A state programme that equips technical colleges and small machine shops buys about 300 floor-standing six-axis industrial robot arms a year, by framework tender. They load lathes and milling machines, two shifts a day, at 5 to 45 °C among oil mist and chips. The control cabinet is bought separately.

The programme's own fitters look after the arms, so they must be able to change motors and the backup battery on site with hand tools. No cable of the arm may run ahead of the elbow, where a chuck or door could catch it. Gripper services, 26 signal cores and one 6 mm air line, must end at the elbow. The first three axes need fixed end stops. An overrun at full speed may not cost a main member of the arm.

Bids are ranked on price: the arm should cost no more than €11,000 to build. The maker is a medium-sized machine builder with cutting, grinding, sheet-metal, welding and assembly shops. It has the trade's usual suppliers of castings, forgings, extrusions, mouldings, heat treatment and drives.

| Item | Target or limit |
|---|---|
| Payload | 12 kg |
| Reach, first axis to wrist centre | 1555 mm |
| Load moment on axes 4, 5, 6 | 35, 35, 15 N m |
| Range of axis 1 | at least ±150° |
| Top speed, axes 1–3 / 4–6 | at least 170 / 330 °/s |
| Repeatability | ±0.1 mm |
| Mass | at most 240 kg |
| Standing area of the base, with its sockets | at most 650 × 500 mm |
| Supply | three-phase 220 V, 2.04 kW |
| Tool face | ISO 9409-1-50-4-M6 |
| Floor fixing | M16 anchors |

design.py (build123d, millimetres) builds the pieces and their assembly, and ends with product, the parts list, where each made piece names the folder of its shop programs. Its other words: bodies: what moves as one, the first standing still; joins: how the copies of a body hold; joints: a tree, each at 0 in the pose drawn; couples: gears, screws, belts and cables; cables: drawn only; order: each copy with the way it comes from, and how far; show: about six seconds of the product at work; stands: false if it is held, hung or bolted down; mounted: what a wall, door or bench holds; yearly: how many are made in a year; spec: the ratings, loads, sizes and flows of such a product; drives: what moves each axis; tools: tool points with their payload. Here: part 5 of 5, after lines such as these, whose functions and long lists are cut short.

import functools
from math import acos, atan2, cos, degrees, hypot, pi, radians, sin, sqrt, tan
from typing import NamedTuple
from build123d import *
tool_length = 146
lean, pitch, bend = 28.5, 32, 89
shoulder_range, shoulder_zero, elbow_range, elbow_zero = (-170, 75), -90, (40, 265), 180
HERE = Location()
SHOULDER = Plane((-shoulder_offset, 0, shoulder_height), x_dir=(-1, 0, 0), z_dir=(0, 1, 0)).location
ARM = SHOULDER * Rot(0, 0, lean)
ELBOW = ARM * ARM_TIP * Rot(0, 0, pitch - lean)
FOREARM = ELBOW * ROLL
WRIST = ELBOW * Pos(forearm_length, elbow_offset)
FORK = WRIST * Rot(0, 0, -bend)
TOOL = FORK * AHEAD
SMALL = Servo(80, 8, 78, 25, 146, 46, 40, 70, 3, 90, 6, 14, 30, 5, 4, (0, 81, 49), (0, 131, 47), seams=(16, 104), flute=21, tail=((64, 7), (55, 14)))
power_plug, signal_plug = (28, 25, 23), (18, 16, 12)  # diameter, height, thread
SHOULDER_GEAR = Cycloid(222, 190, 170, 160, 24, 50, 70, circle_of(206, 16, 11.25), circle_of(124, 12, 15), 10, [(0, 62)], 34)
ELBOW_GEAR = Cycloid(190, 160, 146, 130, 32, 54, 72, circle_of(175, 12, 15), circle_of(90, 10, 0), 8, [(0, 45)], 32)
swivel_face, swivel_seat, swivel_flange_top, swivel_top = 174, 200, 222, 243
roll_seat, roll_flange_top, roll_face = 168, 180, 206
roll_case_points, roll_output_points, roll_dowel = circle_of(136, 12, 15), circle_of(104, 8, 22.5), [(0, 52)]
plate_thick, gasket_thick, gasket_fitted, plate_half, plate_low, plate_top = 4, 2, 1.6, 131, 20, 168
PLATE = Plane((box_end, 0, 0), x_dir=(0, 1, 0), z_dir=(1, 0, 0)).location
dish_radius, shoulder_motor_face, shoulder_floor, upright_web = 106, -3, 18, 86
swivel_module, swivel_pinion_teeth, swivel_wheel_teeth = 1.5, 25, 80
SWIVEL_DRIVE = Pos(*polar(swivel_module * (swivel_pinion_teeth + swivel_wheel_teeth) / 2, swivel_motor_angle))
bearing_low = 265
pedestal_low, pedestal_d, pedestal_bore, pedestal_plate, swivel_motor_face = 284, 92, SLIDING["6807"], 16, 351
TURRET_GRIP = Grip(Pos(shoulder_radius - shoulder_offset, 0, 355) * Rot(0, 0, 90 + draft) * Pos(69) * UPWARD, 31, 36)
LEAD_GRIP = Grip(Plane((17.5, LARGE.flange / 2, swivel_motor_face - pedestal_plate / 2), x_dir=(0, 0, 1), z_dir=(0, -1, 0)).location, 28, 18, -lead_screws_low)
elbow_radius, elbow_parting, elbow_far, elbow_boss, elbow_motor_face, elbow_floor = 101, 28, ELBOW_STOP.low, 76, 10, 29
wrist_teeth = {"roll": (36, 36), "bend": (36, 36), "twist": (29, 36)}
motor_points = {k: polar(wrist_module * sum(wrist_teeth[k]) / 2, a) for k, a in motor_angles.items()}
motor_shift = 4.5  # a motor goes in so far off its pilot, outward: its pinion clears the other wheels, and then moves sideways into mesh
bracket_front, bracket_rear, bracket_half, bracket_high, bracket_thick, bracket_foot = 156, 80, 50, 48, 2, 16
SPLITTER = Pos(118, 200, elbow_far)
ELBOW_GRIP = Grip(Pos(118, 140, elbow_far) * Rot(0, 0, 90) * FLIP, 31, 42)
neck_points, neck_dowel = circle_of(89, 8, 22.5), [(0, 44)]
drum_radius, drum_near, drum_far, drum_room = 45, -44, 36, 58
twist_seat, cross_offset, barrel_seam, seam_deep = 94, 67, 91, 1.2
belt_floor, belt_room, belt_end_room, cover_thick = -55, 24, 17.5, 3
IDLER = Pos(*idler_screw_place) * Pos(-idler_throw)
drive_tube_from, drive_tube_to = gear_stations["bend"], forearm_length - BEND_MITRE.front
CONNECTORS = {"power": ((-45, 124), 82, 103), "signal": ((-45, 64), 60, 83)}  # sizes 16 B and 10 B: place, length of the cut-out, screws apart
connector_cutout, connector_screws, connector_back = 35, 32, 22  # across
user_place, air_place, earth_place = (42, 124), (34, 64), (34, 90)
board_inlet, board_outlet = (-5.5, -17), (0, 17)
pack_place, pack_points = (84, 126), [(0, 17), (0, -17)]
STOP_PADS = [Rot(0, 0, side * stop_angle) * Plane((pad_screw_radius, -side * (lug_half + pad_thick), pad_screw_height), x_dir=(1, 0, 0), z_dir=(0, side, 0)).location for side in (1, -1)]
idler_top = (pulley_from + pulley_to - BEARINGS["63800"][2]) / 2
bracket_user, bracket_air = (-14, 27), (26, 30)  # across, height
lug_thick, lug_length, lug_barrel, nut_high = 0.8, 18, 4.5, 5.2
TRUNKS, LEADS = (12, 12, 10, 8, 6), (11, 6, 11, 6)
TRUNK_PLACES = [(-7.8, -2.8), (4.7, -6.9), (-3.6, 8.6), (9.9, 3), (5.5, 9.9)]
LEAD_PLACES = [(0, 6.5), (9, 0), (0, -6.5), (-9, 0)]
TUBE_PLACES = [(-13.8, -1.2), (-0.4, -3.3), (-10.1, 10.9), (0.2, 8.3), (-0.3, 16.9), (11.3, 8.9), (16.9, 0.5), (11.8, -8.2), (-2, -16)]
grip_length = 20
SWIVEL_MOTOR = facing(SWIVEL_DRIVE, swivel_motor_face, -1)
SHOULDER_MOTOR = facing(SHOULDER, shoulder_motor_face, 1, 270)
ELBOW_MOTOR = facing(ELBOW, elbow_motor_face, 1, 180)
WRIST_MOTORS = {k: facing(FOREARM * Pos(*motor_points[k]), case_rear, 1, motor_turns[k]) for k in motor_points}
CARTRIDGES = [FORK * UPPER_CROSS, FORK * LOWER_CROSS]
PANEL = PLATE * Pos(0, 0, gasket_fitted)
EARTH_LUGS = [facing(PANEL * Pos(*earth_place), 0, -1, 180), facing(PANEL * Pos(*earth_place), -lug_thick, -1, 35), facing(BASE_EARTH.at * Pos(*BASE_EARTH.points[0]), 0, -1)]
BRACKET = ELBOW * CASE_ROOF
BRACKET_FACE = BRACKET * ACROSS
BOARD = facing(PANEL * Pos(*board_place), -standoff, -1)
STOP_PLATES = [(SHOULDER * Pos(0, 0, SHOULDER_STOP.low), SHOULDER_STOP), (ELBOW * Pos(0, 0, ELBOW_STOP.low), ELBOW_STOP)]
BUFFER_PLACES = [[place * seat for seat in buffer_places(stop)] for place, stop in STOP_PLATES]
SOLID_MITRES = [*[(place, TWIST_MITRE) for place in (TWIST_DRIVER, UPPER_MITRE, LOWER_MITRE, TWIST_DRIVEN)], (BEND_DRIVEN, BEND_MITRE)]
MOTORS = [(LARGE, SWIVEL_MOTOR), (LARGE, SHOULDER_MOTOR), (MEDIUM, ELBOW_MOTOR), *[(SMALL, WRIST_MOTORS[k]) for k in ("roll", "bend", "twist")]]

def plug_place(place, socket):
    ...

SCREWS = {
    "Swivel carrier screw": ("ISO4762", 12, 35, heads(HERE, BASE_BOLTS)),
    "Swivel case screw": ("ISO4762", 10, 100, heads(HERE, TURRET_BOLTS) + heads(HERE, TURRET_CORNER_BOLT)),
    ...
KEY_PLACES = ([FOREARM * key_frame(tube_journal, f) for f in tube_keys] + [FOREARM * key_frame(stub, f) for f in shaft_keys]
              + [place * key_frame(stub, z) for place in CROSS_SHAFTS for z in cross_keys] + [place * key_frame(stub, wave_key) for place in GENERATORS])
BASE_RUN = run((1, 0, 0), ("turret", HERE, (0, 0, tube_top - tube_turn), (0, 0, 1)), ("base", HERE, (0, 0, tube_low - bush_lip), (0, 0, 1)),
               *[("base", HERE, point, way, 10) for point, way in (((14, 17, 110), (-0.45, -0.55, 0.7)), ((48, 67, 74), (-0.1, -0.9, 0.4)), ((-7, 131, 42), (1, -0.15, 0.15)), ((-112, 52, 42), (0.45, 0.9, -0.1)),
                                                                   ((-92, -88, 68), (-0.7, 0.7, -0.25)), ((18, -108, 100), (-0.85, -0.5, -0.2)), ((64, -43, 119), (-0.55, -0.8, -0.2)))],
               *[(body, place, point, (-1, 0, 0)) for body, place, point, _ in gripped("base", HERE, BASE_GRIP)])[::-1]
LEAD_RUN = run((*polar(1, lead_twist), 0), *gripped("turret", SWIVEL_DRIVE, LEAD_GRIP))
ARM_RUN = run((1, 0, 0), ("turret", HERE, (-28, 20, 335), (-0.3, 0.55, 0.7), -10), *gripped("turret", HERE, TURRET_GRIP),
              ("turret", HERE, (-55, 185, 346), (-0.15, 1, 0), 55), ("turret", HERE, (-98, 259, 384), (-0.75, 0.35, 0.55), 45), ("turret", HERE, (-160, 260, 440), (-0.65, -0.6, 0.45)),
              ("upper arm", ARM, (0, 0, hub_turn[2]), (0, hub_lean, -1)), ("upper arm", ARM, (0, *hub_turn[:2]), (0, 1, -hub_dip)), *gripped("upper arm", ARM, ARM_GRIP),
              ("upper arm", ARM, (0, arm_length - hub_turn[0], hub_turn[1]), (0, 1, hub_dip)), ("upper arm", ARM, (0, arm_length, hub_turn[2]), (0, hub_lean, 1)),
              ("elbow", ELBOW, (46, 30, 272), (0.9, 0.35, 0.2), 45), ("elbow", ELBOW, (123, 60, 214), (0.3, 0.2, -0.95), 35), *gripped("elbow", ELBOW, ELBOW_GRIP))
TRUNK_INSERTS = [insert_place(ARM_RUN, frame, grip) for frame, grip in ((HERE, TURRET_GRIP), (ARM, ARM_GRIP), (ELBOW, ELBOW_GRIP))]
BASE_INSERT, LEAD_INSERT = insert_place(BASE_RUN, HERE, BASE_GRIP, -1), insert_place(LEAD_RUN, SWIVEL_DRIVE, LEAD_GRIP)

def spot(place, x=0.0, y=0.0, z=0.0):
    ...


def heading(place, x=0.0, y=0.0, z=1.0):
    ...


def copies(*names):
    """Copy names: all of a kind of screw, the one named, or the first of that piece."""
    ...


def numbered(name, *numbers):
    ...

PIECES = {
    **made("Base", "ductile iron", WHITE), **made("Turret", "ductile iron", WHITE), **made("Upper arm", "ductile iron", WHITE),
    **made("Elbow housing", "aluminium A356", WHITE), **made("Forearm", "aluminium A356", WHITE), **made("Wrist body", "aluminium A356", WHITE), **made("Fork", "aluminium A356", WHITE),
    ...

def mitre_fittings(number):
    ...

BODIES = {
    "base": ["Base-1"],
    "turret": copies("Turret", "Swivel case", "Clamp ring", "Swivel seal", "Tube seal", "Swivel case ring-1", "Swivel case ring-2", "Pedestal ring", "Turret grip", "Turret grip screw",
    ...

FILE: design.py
# The 6205 is warmed and slid on; all else is pressed on the bench, with the force on the ring or shaft that is being fitted.
PRESSED = [("Swivel seal", "Clamp ring"), ("Tube seal", "Turret"), ("Roll seal", "Forearm"), ("Oil seal", "Roll output"), ("Shaft seal", "Drive tube"), ("Neck seal", "Neck sleeve"),
           ("Bend seal", "Fork"), ("Twist seal", "Fork"), ("Trunnion seal", "Trunnion cap"), ("Inner ring 6813", "Centre gear"), ("Inner ring 6807", "Swivel pinion"),
           ("Twist wheel", "Drive shaft"), ("Inner ring 6805", "Drive tube"), ("Inner ring 6205", "Drive tube"), ("Seal race", "Drive tube"), ("Outer ring 6806", "Wrist body"),
           ("Outer ring 6800", "Drive tube"), ("Steady ring", "Drive tube"), ("Outer ring 698", "Drive tube"), ("Inner ring 698", "Drive shaft"), ("Outer ring 63800", "Idler roller"),
           *[(f"{ring} ring 6900-{k}", f"{seat}-{(k + 1) // 2}") for k in (1, 2, 3, 4) for ring, seat in (("Inner", "Cross shaft"), ("Outer", "Cartridge"))],
           ("Dowel-1", "Swivel carrier"), ("Dowel-2", "Shoulder carrier"), ("Dowel-3", "Elbow carrier"), ("Dowel-5", "Forearm"),
           ("Dowel-6", "Swivel case"), ("Dowel-7", "Swivel case"), *[(f"{name} dowel-{k}", casting) for name, casting in (("Shoulder", "Turret"), ("Elbow", "Elbow housing")) for k in (1, 2)],
           *[(f"Tube bush-{k}", "Cable tube") for k in (1, 2)], *[(f"Hole cap-{k}", "Forearm") for k in range(1, 9)]]
SNAPPED = [("Grommet-1", "Shoulder cover"), ("Grommet-2", "Elbow cover"), ("Steady ring", "Outer ring 6700")]
BONDED = [("Inner ring 6700", "Drive shaft"), ("Inner ring 63800", "Idler bush"), ("Dowel-4", "Roll output")]  # with retaining compound
CLAMPED = [("Base insert", "Base grip"), ("Lead insert", "Lead grip"), ("Trunk insert-1", "Turret grip"), ("Trunk insert-2", "Harness clamp"), ("Trunk insert-3", "Elbow grip")]


def hinge(name, on, moves, place, z, limits=None, way=1):
    return {"name": name, "type": "hinge", "on": on, "moves": moves, "at": spot(place, z=z), "axis": heading(place, z=way), **({"range": limits} if limits else {})}


shoulder_now, elbow_now = shoulder_zero - lean, elbow_zero + lean - pitch
JOINTS = [
    hinge("J1", "base", "turret", HERE, swivel_flange_top, [-168, 168]),
    hinge("J2", "turret", "upper arm", SHOULDER, SHOULDER_GEAR.seat, [end - shoulder_now for end in shoulder_range], -1),
    hinge("J3", "upper arm", "elbow", ELBOW, ELBOW_GEAR.seat, [end - elbow_now for end in elbow_range], -1),
    hinge("J4", "elbow", "forearm", FOREARM, roll_flange_top, [-180, 180]),
    hinge("J5", "forearm", "fork", WRIST, drum_far, [-108 - bend, 108 - bend], -1),
    hinge("J6", "fork", "flange", TOOL, twist_seat, [-360, 360]),
    hinge("centre gear", "turret", "centre gear", HERE, bearing_low),
    hinge("swivel rotor", "turret", "swivel rotor", SWIVEL_DRIVE, swivel_motor_face),
    hinge("shoulder rotor", "turret", "shoulder rotor", SHOULDER, shoulder_motor_face, way=-1),
    hinge("elbow rotor", "elbow", "elbow rotor", ELBOW, elbow_motor_face, way=-1),
    *[hinge(f"{k} rotor", "elbow", f"{k} rotor", WRIST_MOTORS[k], 0) for k in WRIST_MOTORS],
    hinge("roll input", "elbow", "roll input", FOREARM, roll_seat),
    # The tube's bearings sit in the forearm and the shaft's in the tube; both turn on the J4 axis and are counted from the elbow
    hinge("drive tube", "elbow", "drive tube", FOREARM, roll_face),
    hinge("drive shaft", "elbow", "drive shaft", FOREARM, drive_tube_from),
    hinge("bend input", "forearm", "bend input", WRIST, drum_far, way=-1),
    hinge("upper cross shaft", "fork", "upper cross shaft", CARTRIDGES[0], belt_floor),
    hinge("lower cross shaft", "fork", "lower cross shaft", CARTRIDGES[1], belt_floor),
    hinge("idler", "fork", "idler", FORK * IDLER, idler_top),
    hinge("twist input", "fork", "twist input", TOOL, twist_seat),
]


def couple(follows, drive, ratio, *between, **more):
    return {"follows": follows, "drive": drive, "ratio": ratio, "between": copies(*between), **more}


COUPLES = [
    couple("centre gear", "J1", 36.75, "Centre gear", "Swivel carrier", unit=True),
    couple("swivel rotor", "centre gear", -swivel_wheel_teeth / swivel_pinion_teeth, "Swivel pinion", "Swivel wheel"),
    couple("shoulder rotor", "J2", 121, "Shoulder input gear", "Shoulder carrier", unit=True),
    couple("elbow rotor", "J3", -121, "Elbow input gear", "Elbow carrier", unit=True),
    couple("roll input", "J4", -50, "Roll generator", "Roll output", unit=True),
    couple("roll rotor", "roll input", -1, "Roll pinion", "Roll wheel"),
    couple("bend input", "J5", -80, "Bend generator", "Bend output", unit=True),
    # The wrist is a differential: the tube turns with J4 as well, and the shaft with J4 and J5; each follows one driver here
    couple("drive tube", "bend input", -1, "Hollow mitre gear", "Bend mitre gear"),
    couple("bend rotor", "drive tube", -1, "Bend pinion", "Bend wheel"),
    couple("twist input", "J6", -50, "Twist generator", "Twist output", unit=True),
    couple("lower cross shaft", "twist input", 1, "Twist mitre gear-3", "Twist mitre gear-4"),
    {"follows": "upper cross shaft", "drive": "lower cross shaft", "between": ["Small pulley-1", "Large pulley-1"], "belt": "Belt-1"},
    {"follows": "idler", "drive": "lower cross shaft", "between": ["Small pulley-1", "Idler roller-1"], "belt": "Belt-1", "crossed": True},
    couple("drive shaft", "upper cross shaft", -1, "Twist mitre gear-1", "Twist mitre gear-2"),
    couple("twist rotor", "drive shaft", -wrist_teeth["twist"][1] / wrist_teeth["twist"][0], "Twist pinion", "Twist wheel"),
]

# Motor torque x ratio x efficiency (0.85 cycloidal, 0.7 strain wave), or what the reducer is rated for if that is less.
# The rated torques hold to the motors' 3000 rpm (148 degrees a second on J1 to J3; 360, 225 and 360 in the wrist), and fall from there to the top speeds listed.
# Each servo channel's current limit is set to the peak listed, so that a jam puts no more on reducer, gears or belt.
DRIVES = [
    {"joint": "J1", "by": ["Large motor-1", "Large rotor-1"], "rated": 750, "peak": 2200, "speed": 197, "brake": True},
    {"joint": "J2", "by": ["Large motor-2", "Large rotor-2"], "rated": 780, "peak": 1950, "speed": 197, "brake": True},
    {"joint": "J3", "by": ["Elbow motor-1", "Elbow rotor-1"], "rated": 325, "peak": 970, "speed": 197, "brake": True},
    {"joint": "J4", "by": ["Wrist motor-1", "Wrist rotor-1"], "rated": 75, "peak": 215, "speed": 600, "brake": True},
    {"joint": "J5", "by": ["Wrist motor-2", "Wrist rotor-2"], "rated": 44, "peak": 96, "speed": 375, "brake": True, "with": "J4"},
    {"joint": "J6", "by": ["Wrist motor-3", "Wrist rotor-3"], "rated": 25, "peak": 56, "speed": 600, "brake": True, "with": "J5"},  # and with J4
]


# ---------------------------------------------------------------- order of assembly
def put(names, place=None, way=1, travel=30, along=None):
    """Those copies come along the z axis of a frame (or another direction in it), from that side."""
    step = {"put": copies(*names) if isinstance(names, list) else [names] if names.startswith("@") else copies(names)}
    return step if place is None else {**step, "from": heading(place, *(along or (0, 0, way))), "travel": travel}


def drive_in(*names):
    steps = []
    for name in names:
        by_way = {}
        for copy, place in zip(copies(name), SCREWS[name][3]):
            by_way.setdefault(tuple(round(v, 4) + 0.0 for v in heading(place)), []).append((copy, place))
        steps += [put([copy for copy, _ in lot], lot[0][1], 1, SCREWS[name][2] + 25) for lot in by_way.values()]
    return steps


def from_the_side(names, points, travel):
    """Screws that stand round the forearm, between its flanges."""
    return [{"put": [name], "path": [[travel * v for v in heading(FOREARM)], [60 * v for v in heading(FOREARM, *point, 0)]]} for name, point in zip(names, points)]


def group(name, *steps):
    return {"group": name, "steps": list(steps)}


def rings(size, number=1):
    return [f"Inner ring {size}-{number}", f"Outer ring {size}-{number}"]


def key_in(*numbers):
    return [put(f"Key-{k}", KEY_PLACES[k - 1], 1, 5) for k in numbers]


def motor_steps(name, prefix, number, place, gear, screw, screws_in, travel, outward=None):
    """A motor with a way `outward` goes in off its pilot, and then moves sideways into mesh."""
    unit = [f"{prefix} {part}-{number}" for part in ("motor", "rotor", "brake", "encoder")]
    way_in = put(f"@{name}", place, -1, travel)
    if outward:
        moves = ((SMALL.pilot_high + 0.5, way_in["from"]), (motor_shift, outward), (travel, way_in["from"]))
        way_in = {"put": way_in["put"], "path": [[length * v for v in way] for length, way in moves]}
    return [group(name, put(unit), put(f"{prefix} motor ring-{number}", place, 1, 70), put(gear, place, 1, 60), *drive_in(screw)), way_in, put(screws_in, place, -1, 40)]


def mitre_steps(number, gear, *key):
    """Shim, key, gear, washer and screw, each over the end of the shaft."""
    place = SOLID_MITRES[number - 1][0]
    shim, washer, screw = mitre_fittings(number)
    return [put(shim, place, -1, 12), *key_in(*key), put(gear, place, -1, 15), put(washer, place, -1, 5), put(screw, place, -1, 15)]


def cross_steps(k, travel):
    place = CARTRIDGES[k - 1]
    return [group(f"cartridge {k}", put(f"Cartridge-{k}"), put(f"Cartridge ring-{k}", place, 1, 30), put(rings("6900", 2 * k - 1), place, -1, 10), put(f"Cross shaft-{k}", place, 1, 60),
                  put(rings("6900", 2 * k), place, 1, 20), *key_in(2 * k + 3), *mitre_steps(k + 1, f"Twist mitre gear-{k + 1}", 2 * k + 4)),
            put(f"@cartridge {k}", place, -1, travel)]


def grip_group(grip, insert, place):
    return group(grip, put(grip), put(insert, place, 1, grip_length + 5))


def stop_steps(k, name):
    place = STOP_PLATES[k][0]
    return [group(f"{name} stop", put(f"{name} stop"), *[put(f"{name} buffer-{n + 1}", seat, 1, 20) for n, seat in enumerate(BUFFER_PLACES[k])]),
            put(numbered(f"{name} dowel", 1, 2), place, 1, 45), put(f"@{name} stop", place, 1, 40), *drive_in(f"{name} stop screw")]


ORDER = [
    put("Base"),
    group("clamp ring", put("Clamp ring"), put("Swivel seal", HERE, -1, 20)),
    grip_group("Turret grip", "Trunk insert-1", TRUNK_INSERTS[0]),
    group("turret", put("Turret"), put("Tube seal", HERE, -1, 90), put("@Turret grip", TURRET_GRIP.at, -1, 20), *drive_in("Turret grip screw"), *stop_steps(0, "Shoulder")),
    group("swivel", put(["Swivel carrier", "Swivel case", "Centre gear"]), put("Swivel wheel", HERE), *drive_in("Swivel wheel screw"), put(rings("6813"), HERE, 1, 15),
          put("Tube ring", HERE, -1, 10), put("Cable tube", HERE, -1, 120), *drive_in("Cable tube screw"), put(["Swivel carrier ring", "Drain ring", "Dowel-1", "Dowel-7", "Tube bush-1"], HERE, -1, 20),
          put(["Swivel case ring-1", "Dowel-6"], HERE, 1, 70), put("Swivel case ring-2", HERE, -1, 40), put("@clamp ring", HERE, -1, 40),
          put("@turret", HERE, 1, 100), *drive_in("Swivel case screw", "Clamp ring screw", "Swivel grease plug"), put("Tube bush-2", HERE, 1, 20)),
    put("@swivel", HERE), *drive_in("Swivel carrier screw"),
    grip_group("Base grip", "Base insert", BASE_INSERT), put("@Base grip", HERE, -1, 165), put("Earth lug-3", HERE, -1, 165), *drive_in("Base grip screw", "Base earth screw"),
    grip_group("Lead grip", "Lead insert", LEAD_INSERT),
    group("pedestal", put("Motor pedestal"), put("Pedestal ring", HERE, -1, 15), put("@Lead grip", LEAD_GRIP.at, -1, 10), *drive_in("Lead grip screw")),
    put("@pedestal", HERE, 1, 20), *drive_in("Pedestal screw", "Pedestal grease plug"),
    group("swivel pinion", put("Swivel pinion"), put(rings("6807"), HERE, 1, 60)),
    *motor_steps("swivel motor", "Large", 1, SWIVEL_MOTOR, "@swivel pinion", "Swivel pinion screw", "Swivel motor screw", 110),
    group("shoulder reducer", put(["Shoulder case", "Shoulder carrier"]), put("Shoulder case ring", SHOULDER, -1, 50), put(["Shoulder carrier ring", "Centre ring-1", "Dowel-2"], SHOULDER, 1, 15)),
    put("@shoulder reducer", SHOULDER, 1, 80), *drive_in("Shoulder case screw"),
    put("Upper arm", SHOULDER), *drive_in("Shoulder carrier screw"), *drive_in("Arm mark screw"),
    grip_group("Harness clamp", "Trunk insert-2", TRUNK_INSERTS[1]), put("@Harness clamp", ARM, -1, 70), *drive_in("Clamp screw"), put("Round cover", ARM, -1, 20), *drive_in("Round cover screw"),
    *motor_steps("shoulder motor", "Large", 2, SHOULDER_MOTOR, "Shoulder input gear", "Shoulder input screw", "Shoulder motor screw", 120), *drive_in("Shoulder grease plug", "Zero mark screw"),
    group("elbow reducer", put(["Elbow case", "Elbow carrier"]), put("Elbow case ring", ELBOW, -1, 50), put(["Elbow carrier ring", "Centre ring-2", "Dowel-3"], ELBOW, 1, 15)),
    group("elbow", put("Elbow housing"), *drive_in("Oil room plug"), put("@elbow reducer", ELBOW, 1, 70), *drive_in("Elbow case screw"), *stop_steps(1, "Elbow")),
    put("@elbow", ELBOW, -1, 40), *drive_in("Elbow carrier screw"),
    *motor_steps("elbow motor", "Elbow", 1, ELBOW_MOTOR, "Elbow input gear", "Elbow input screw", "Elbow motor screw", 110), *drive_in("Elbow grease plug"),
    group("drive shaft", put("Drive shaft"), put(rings("6700"), FOREARM, -1, 330), put("Steady ring", FOREARM, -1, 330), put(rings("698"), FOREARM, 1, 20)),
    group("shafts", put("Drive tube"), put("Seal race", FOREARM, 1, 55), put(rings("6800"), FOREARM, -1, 15), put("@drive shaft", FOREARM, 1, 630), put("Shaft seal", FOREARM, -1, 25), put(rings("6805"), FOREARM, -1, 115)),
    # The twist wheel is pressed on here, while the shaft's front end is free to stand on an anvil.
    group("roll reducer", put(["Roll spline", "Roll output", "Roll generator"]), put("Roll ring", FOREARM, -1, 40), put("Roll wheel", FOREARM, -1, 25), *drive_in("Roll set screw"),
          put(["Dowel-4", "Oil seal"], FOREARM, 1, 20),
          put("@shafts", FOREARM, 1, 120), *key_in(1), put("Bend wheel", FOREARM, -1, 40), *drive_in("Wheel set screw"), *key_in(3), put("Twist wheel", FOREARM, -1, 15)),
    put("@roll reducer", FOREARM, 1, 90), *drive_in("Roll case screw"),
    group("forearm", put("Forearm"), put("Roll output ring", FOREARM, -1, 40), put("Roll seal", FOREARM, -1, 40)), put("@forearm", FOREARM, 1, 560),
    *from_the_side(copies("Forearm screw"), roll_output_points, 60), *from_the_side(numbered("Hole cap", *range(1, 9)), roll_output_points, 10), put("Dowel-5", FOREARM, 1, 15),
    *[step for k, axis in enumerate(("roll", "bend", "twist")) for step in motor_steps(
        f"{axis} motor", "Wrist", k + 1, WRIST_MOTORS[axis], f"{axis.title()} pinion", f"{axis.title()} pinion screw", numbered("Wrist motor screw", *range(4 * k + 1, 4 * k + 5)), 80,
        heading(FOREARM, *motor_points[axis], 0))],
    group("neck sleeve", put("Neck sleeve"), put("Neck seal", FOREARM, 1, 10)), put("@neck sleeve", FOREARM, 1, 100), put("Bearing shim", FOREARM, 1, 45), put(rings("6205"), FOREARM, 1, 45),
    put("Hub shim", FOREARM, 1, 30), *key_in(2), put("Hollow mitre gear", FOREARM, 1, 30), *drive_in("Mitre set screw"), *mitre_steps(1, "Twist mitre gear-1", 4),
    group("trunnion cap", put("Trunnion cap"), put("Trunnion seal", WRIST, 1, 10)),
    group("wrist body", put("Wrist body"), put("Neck ring", FOREARM, -1, 10), put(rings("6806"), WRIST, -1, 20), put("@trunnion cap", WRIST, -1, 10), *drive_in("Trunnion cap screw", "Drum grease plug")),
    put("@wrist body", FOREARM, 1, 100), *from_the_side(copies("Neck screw"), neck_points, -30),
    group("fork", put("Fork"), {"put": ["Bend seal-1"], "path": [[7 * v for v in heading(FORK, z=-1)], [120 * v for v in heading(FORK, -1, 0, 0)]]}, *drive_in("Barrel grease plug")),
    put("@fork", FORK, travel=120, along=(1, 0, 0)),
    group("bend reducer", put(["Bend spline", "Bend output", "Bend generator"]), put("Wave ring-1", WRIST, -1, 25), *mitre_steps(5, "Bend mitre gear", 10)),
    put("@bend reducer", WRIST, 1, 45), *drive_in("Bend case screw"),
    put("Bend cap", FORK, 1, 30), *drive_in("Cap hub screw", "Cap rim screw"),
    *cross_steps(1, 70), *cross_steps(2, 70), *drive_in("Cartridge screw"),
    group("belt drive", put(["Large pulley-1", "Small pulley-1"]), {"put": ["Belt-1"], "in_place": "wound"}), put("@belt drive", FORK, -1, 25),
    group("roller", put("Idler roller"), put(rings("63800"), FORK, -1, 15)), group("idler", put("Idler bush"), put("@roller", FORK, 1, 20)), put("@idler", FORK, -1, 25), *drive_in("Idler screw"),
    put(["Pulley washer-1", "Pulley washer-2"], FORK, -1, 10), *drive_in("Pulley screw"), put("Wrist cover", FORK, -1, 10), *drive_in("Wrist cover screw"),
    group("twist reducer", put(["Twist spline", "Twist output", "Twist generator"]), put("Wave ring-2", TOOL, -1, 25), *mitre_steps(4, "Twist mitre gear-4", 9)),
    put("@twist reducer", TOOL, 1, 50), *drive_in("Twist case screw"),
    put("Twist seal", TOOL, 1, 25), put("Tool flange", TOOL, 1, 15), *drive_in("Tool flange screw", "Case grease plug"),
    put("User bracket", BRACKET, 1, 10), *drive_in("Bracket screw"), put(["User socket-2", "Air fitting-2"], BRACKET_FACE, 1, 20), put(["Socket nut-2", "Fitting nut-2"], BRACKET_FACE, -1, 14),
    put("Harness splitter", ELBOW, 1, 10), *drive_in("Splitter screw"),
    grip_group("Elbow grip", "Trunk insert-3", TRUNK_INSERTS[2]), put("@Elbow grip", ELBOW, 1, 10), *drive_in("Elbow grip screw"),
    put(["Shoulder cover", "Elbow cover"], ARM, 1, 10), *drive_in("Shoulder cover screw", "Elbow cover screw"), put(["Grommet-1", "Grommet-2"], ARM, 1, 10),
    *[put(f"{plug}-{k + 1}", plug_place(place, socket), 1, 10) for k, (servo, place) in enumerate(MOTORS) for plug, socket in (("Power plug", servo.power_socket), ("Encoder plug", servo.signal_socket))],
    group("stop", put("Stop block"), *[put(f"Stop pad-{k + 1}", place, 1, 10) for k, place in enumerate(STOP_PADS)], *drive_in("Stop pad screw")), put("@stop", HERE, 1, 20), *drive_in("Stop block screw", "Bell plug", "Swivel drain plug"),
    group("connector plate", put("Connector plate"), put(["Base connector", "Signal connector", "User socket-1", "Air fitting-1"], PANEL), *drive_in("Connector screw", "Earth screw"),
          *[put(name, PANEL, -1, 15) for name in ("Earth lug-1", "Earth lug-2", "Earth nut")],
          put(["Socket nut-1", "Fitting nut-1", "Battery pack", *numbered("Standoff", 1, 2, 3, 4)], PANEL, -1, 20), *drive_in("Pack screw"), put("Battery board", PANEL, -1, 20), *drive_in("Board screw")),
    put("Gasket", PLATE, 1, 10), put("@connector plate", PLATE, 1, 70), *drive_in("Plate screw"),
]


# ---------------------------------------------------------------- harness
def via(body, place, point, way):
    return [body, spot(place, *point), heading(place, *way)]


def abreast(frames, place):
    """A line that keeps its place across a bundle."""
    return [via(body, frame, (*place, 0), (0, 0, 1)) for body, frame in frames]


def into_plug(body, number, kind, way):
    """The last point of a lead: on the side of that motor's plug, running along `way`."""
    servo, place = MOTORS[number - 1]
    socket, plug = (servo.power_socket, power_plug) if kind == "power" else (servo.signal_socket, signal_plug)
    return [body, [round(c - w * plug[0] / 2, 2) for c, w in zip(spot(plug_place(place, socket), z=(8 + plug[1]) / 2), way)], way]


# Between the connector plate and the base's clamp each line lies in a service loop. The plate comes out by 100 with all its lines on,
# so that it is wired, and its battery is changed, outside the box: points and headings of the trunks, then of the leads
SERVICE_LOOPS = [
    [((232, -72, 115), (-1, -1, -0.9)), ((213, -85, 70), (-0.1, 0.2, -1)), ((215, -61, 37), (0.15, 0.95, -0.5)), ((217, -20, 36), (-0.1, 1, 0.45)), ((208, 6, 66), (-0.35, 0.25, 0.85))],
    [((186, -4, 38), (-0.1, 1, -0.55)), ((198, 56, 41), (0.5, 0.95, 0.75)), ((213, 71, 76), (0.2, -0.05, 0.8)), ((212, 52, 114), (-0.4, -1, 0.85))],
    [((246, -64, 49), (-0.85, -0.95, -0.9)), ((209, -73, 32), (-0.8, 0.2, -0.1)), ((172, -27, 35), (0, 1, 0.25)), ((185, 15, 77), (-0.05, 0.25, 1)), ((170, 15, 108), (-1, -0.3, 0.85))],
    [((262, 22, 124), (-0.5, -1, -0.1)), ((223, -30, 61), (-0.9, 0.6, -1)), ((200, 1, 52), (-0.4, 1, 0.35)), ((189, 26, 94), (-0.2, -0.15, 1))],
    [((259, 54, 95), (0, 0.25, 0.95)), ((264, 27, 139), (-0.2, -1, 0.25)), ((244, 0, 130), (-0.9, -0.35, -0.8)), ((200, 25, 107), (-1, 0.6, 0.25))],
    [((251, -62, 108), (-0.8, 0, -0.95)), ((235, -39, 64), (0, 0.95, -0.65)), ((242, 20, 66), (0.1, 1, 0.8)), ((221, 40, 125), (-0.85, -0.35, 0.95))],
    [((229, -42, 40), (-1, 0.2, 0.05)), ((200, -10, 67), (0, 0.4, 1)), ((199, 18, 139), (-0.8, -0.35, 0.95))],
    [((249, -74, 104), (-0.65, 0.05, -1)), ((241, -55, 64), (0.25, 1, -0.9)), ((249, -17, 55), (0.15, 0.95, 0.25)), ((247, 17, 88), (-0.3, 0.3, 0.95))],
    [((238, -78, 51), (-1, -0.4, -0.45)), ((176, -62, 34), (-0.5, 1, 0.2)), ((179, -18, 66), (0.2, 0.35, 0.85))],
]
EARTH_LOOP = [((205, 84, 49), (-0.9, 0.25, 0.45)), ((183, 88, 72), (-0.1, 0, 0.2))]


def on_base(stops):
    return [via("base", HERE, point, way) for point, way in stops]


def from_panel(place, depth, line):
    """From the back of the connector plate through the base to the top of the cable tube."""
    return [via("base", PANEL, (*place, plate_thick - depth), (0, 0, -1))] + on_base(SERVICE_LOOPS[line]) + abreast(BASE_RUN, TUBE_PLACES[line])


def cable(d, through, finish="black rubber"):
    return {"d": d, "finish": finish, "through": through}


def trunk(line, place, depth, rest, finish="black rubber"):
    return cable(TRUNKS[line], from_panel(place, depth, line) + abreast(ARM_RUN, TRUNK_PLACES[line]) + rest, finish)


def lead(line, place, stops, plug):
    return cable(LEADS[line], from_panel(place, connector_back, len(TRUNKS) + line) + abreast(LEAD_RUN, LEAD_PLACES[line]) + [via("turret", HERE, *stop) for stop in stops] + [plug])


def into_splitter(line):
    """Straight on from the elbow's clamp."""
    return [via("elbow", TRUNK_INSERTS[2], (*TRUNK_PLACES[line], SPLITTER.position.Y - 24 - ELBOW_GRIP.at.position.Y + grip_length / 2), (0, 0, 1))]


def from_lug(number, way=1):
    return via("base", EARTH_LUGS[number], (lug_length, 0, lug_barrel / 2), (way, 0, 0))


def on_elbow(*stops):
    return [via("elbow", ELBOW, point, way) for point, way in stops]


def from_splitter(y, z):
    return via("elbow", ELBOW * SPLITTER, (-25, y, z), (-1, 0, 0))


def behind_motors(x, lane):
    """Over the far motor and down behind the encoder caps."""
    return on_elbow(((-45, 222 + lane, 98), (-1, 0, -0.15)), ((x, 212 + lane, 45), (-0.1, -0.45, -1)), ((x, 160, 15 - lane), (0, -1, 0)), ((x, 100, 15 - lane), (0, -1, 0)))


TOWARD = {name: heading(ELBOW, *way) for name, way in (("near", (0, 0, -1)), ("up", (0, 1, 0)), ("down", (0, -1, 0)))}
POWER_AT, SIGNAL_AT = (CONNECTORS[kind][0] for kind in ("power", "signal"))
# Rails, all from the cabinet, whose two-channel stop circuit cuts the drives and drops the brakes:
#   3 x 220 V from six servo channels, on the upper base connector: J1 and J2 9 A (27 A peak) on its 40 A pins and 2.5 mm2;
#     J3 5 A (15 A) and J4 to J6 4.2 A (13 A) on its 16 A pins and 1 mm2; all on 30 A motor plugs
#   24 V from six brake relays with one return, in the same cables: J1 and J2 0.9 A, J3 0.6 A, J4 to J6 0.35 A
#   5 V 0.1 A and a serial pair from each channel to its encoder, on the lower base connector
#   3.6 V 0.3 mA from the battery pack, through the battery board and the lower base connector, to the six encoders
# J1 and J2 have a power and an encoder cable each. J3 to J6 share two power trunks of 12 cores and an encoder trunk to the splitter, and have two leads each from there.
# The user line (26 x 0.5 A) and the air tube end on the elbow's bracket. Earth runs from the upper connector to a stud in the plate, on to a screw
# in the base (both on bare metal), and to each motor's frame in its power cable.
CABLES = [
    lead(0, (POWER_AT[0] - 14, POWER_AT[1]), [((26, 17, 414), (0.8, -0.15, 0.55)), ((68, -12, 450), (0.45, -0.75, 0.45))], into_plug("turret", 1, "power", [0, -1, 0])),
    lead(1, (SIGNAL_AT[0] + 18, SIGNAL_AT[1]), [((2, -5, 450), (-0.35, 0.1, 0.85))], into_plug("turret", 1, "signal", [0, 0, 1])),
    lead(2, (POWER_AT[0] - 28, POWER_AT[1]), [((-34, -2, 403), (-1, -0.05, 0.15)), ((-83, -17, 391), (-0.75, -0.65, -0.25)), ((-114, -80, 377), (-0.45, -1, 0))], into_plug("turret", 2, "power", [-1, 0, 0])),
    lead(3, (SIGNAL_AT[0] - 18, SIGNAL_AT[1]), [((-40, 8, 406), (-0.95, -0.2, 0.4)), ((-80, -18, 412), (-0.65, -0.75, 0.15)), ((-104, -90, 435), (-0.2, -1, 0.45))], into_plug("turret", 2, "signal", [0, -1, 0])),
    *[trunk(k, (POWER_AT[0] + 1 + 14 * k, POWER_AT[1]), connector_back, into_splitter(k)) for k in (0, 1)],
    trunk(2, SIGNAL_AT, connector_back, into_splitter(2)),
    trunk(3, user_place, 14, [*on_elbow(((114, 200, 155), (-0.1, 1, 0)), ((106, 256, 132), (-0.1, 0.55, -0.85)), ((102, 271, 56), (0, 0, -1))),
                              via("elbow", BRACKET_FACE, (*bracket_user, bracket_front - 14), (0, 0, 1))]),
    trunk(4, air_place, 14, [*on_elbow(((124, 200, 154), (0, 1, 0)), ((120, 250, 132), (-0.1, 0.45, -0.9)), ((100, 260, 30), (-0.1, 0.05, -1))),
                             via("elbow", BRACKET_FACE, (*bracket_air, bracket_front - 14), (0, 0, 1))], "blue plastic"),
    cable(7, [from_splitter(-8, 9), *on_elbow(((28, 202, 102), (-1, 0.1, -0.15))), into_plug("elbow", 6, "power", TOWARD["near"])]),
    cable(5, [from_splitter(-8, 18), *on_elbow(((-18, 194, 106), (-1, 0, -0.1))), into_plug("elbow", 6, "signal", TOWARD["near"])]),
    cable(7, [from_splitter(10, 9), *on_elbow(((30, 238, 75), (-0.6, 0.3, -0.75))), into_plug("elbow", 4, "power", TOWARD["near"])]),
    cable(5, [from_splitter(10, 18), *on_elbow(((-25, 240, 72), (-0.65, 0.1, -0.75))), into_plug("elbow", 4, "signal", TOWARD["near"])]),
    cable(7, [from_splitter(1, 9), *behind_motors(-88, 0), *on_elbow(((-80, 62, -25), (0.2, -0.2, -1)), ((-40, 57, -86), (1, 0.05, -0.15))), into_plug("elbow", 5, "power", TOWARD["up"])]),
    cable(5, [from_splitter(1, 18), *behind_motors(-88, 7), *on_elbow(((-88, 72, -22), (0, -0.2, -1)), ((-72, 72, -76), (0.8, 0.1, -0.6))), into_plug("elbow", 5, "signal", TOWARD["up"])]),
    cable(7, [from_splitter(-17, 9), *behind_motors(-98, 0), *on_elbow(((-88, 52, -22), (0.35, -0.6, -0.8))), into_plug("elbow", 3, "power", TOWARD["near"])]),
    cable(5, [from_splitter(-17, 18), *behind_motors(-98, 7), *on_elbow(((-88, 58, -40), (0.3, -0.35, -1)), ((-58, 40, -112), (0.2, -0.6, -0.7))), into_plug("elbow", 3, "signal", TOWARD["down"])]),
    *[cable(1.5, [via("base", PANEL, (pack_place[0] + 4 * side, pack_place[1] - 13, -40), (0, -1, 0)), via("base", BOARD, (board_inlet[0] + 1.25 * side, board_inlet[1], 8), (0, 0, -1))], colour)
      for side, colour in ((-1, "red plastic"), (1, "black plastic"))],
    cable(3, [via("base", BOARD, (*board_outlet, 8), (0, 0, 1)), via("base", PANEL, (30, 52, -48), (-1, 0, 0)), via("base", PANEL, (SIGNAL_AT[0] + 24, SIGNAL_AT[1] - 10, plate_thick - connector_back), (0, 0, 1))], "red plastic"),
    cable(3, [from_lug(0), via("base", PANEL, (-3, 92, -32), (-0.2, 0.6, -0.75)), via("base", PANEL, (POWER_AT[0] + 28, POWER_AT[1] + 3, plate_thick - connector_back), (0, 0, 1))], "green plastic"),
    cable(3, [from_lug(1), via("base", PANEL, (62, 109, -22), (0.05, 0.05, -1)), *on_base(EARTH_LOOP), from_lug(2, -1)], "green plastic"),
]

product = {
    "name": "Six-axis industrial robot arm, 12 kg, 1555 mm",
    "yearly": 300,
    "pieces": PIECES,
    "bodies": BODIES,
    "joins": [[*copies(*pair), kind] for kind, pairs in (("press", PRESSED), ("snap", SNAPPED), ("glue", BONDED), ("clamp", CLAMPED)) for pair in pairs],
    "joints": JOINTS,
    "couples": COUPLES,
    "drives": DRIVES,
    "tools": [{"on": "Tool flange-1", "at": spot(TOOL, z=tool_length), "payload_kg": 12}],
    "cables": CABLES,
    "order": ORDER,
    "show": [{"move": {"J1": 35, "J2": 72, "J3": 10, "J5": -50}, "seconds": 1.3}, {"move": {"J6": 180}, "seconds": 0.6}, {"move": {"J2": 25, "J3": -20}, "seconds": 0.8},
             {"move": {"J1": -135, "J4": 90, "J5": -110}, "seconds": 1.4}, {"move": {"J2": 60, "J3": 5, "J4": 180, "J5": -150, "J6": -90}, "seconds": 1},
             {"move": {"J1": 0, "J2": 0, "J3": 0, "J4": 0, "J5": 0, "J6": 0}, "seconds": 1.5}],
    "stands": False,
    "mounted": ["Base-1"],
    "spec": {"grams": 215000, "volts": 220, "watts": 2040, "mates": [["Tool flange-1", "PCD 50"]],
             "loads": [{"joint": "J4", "newton_metres": 35}, {"joint": "J5", "newton_metres": 35}, {"joint": "J6", "newton_metres": 15}]},
}
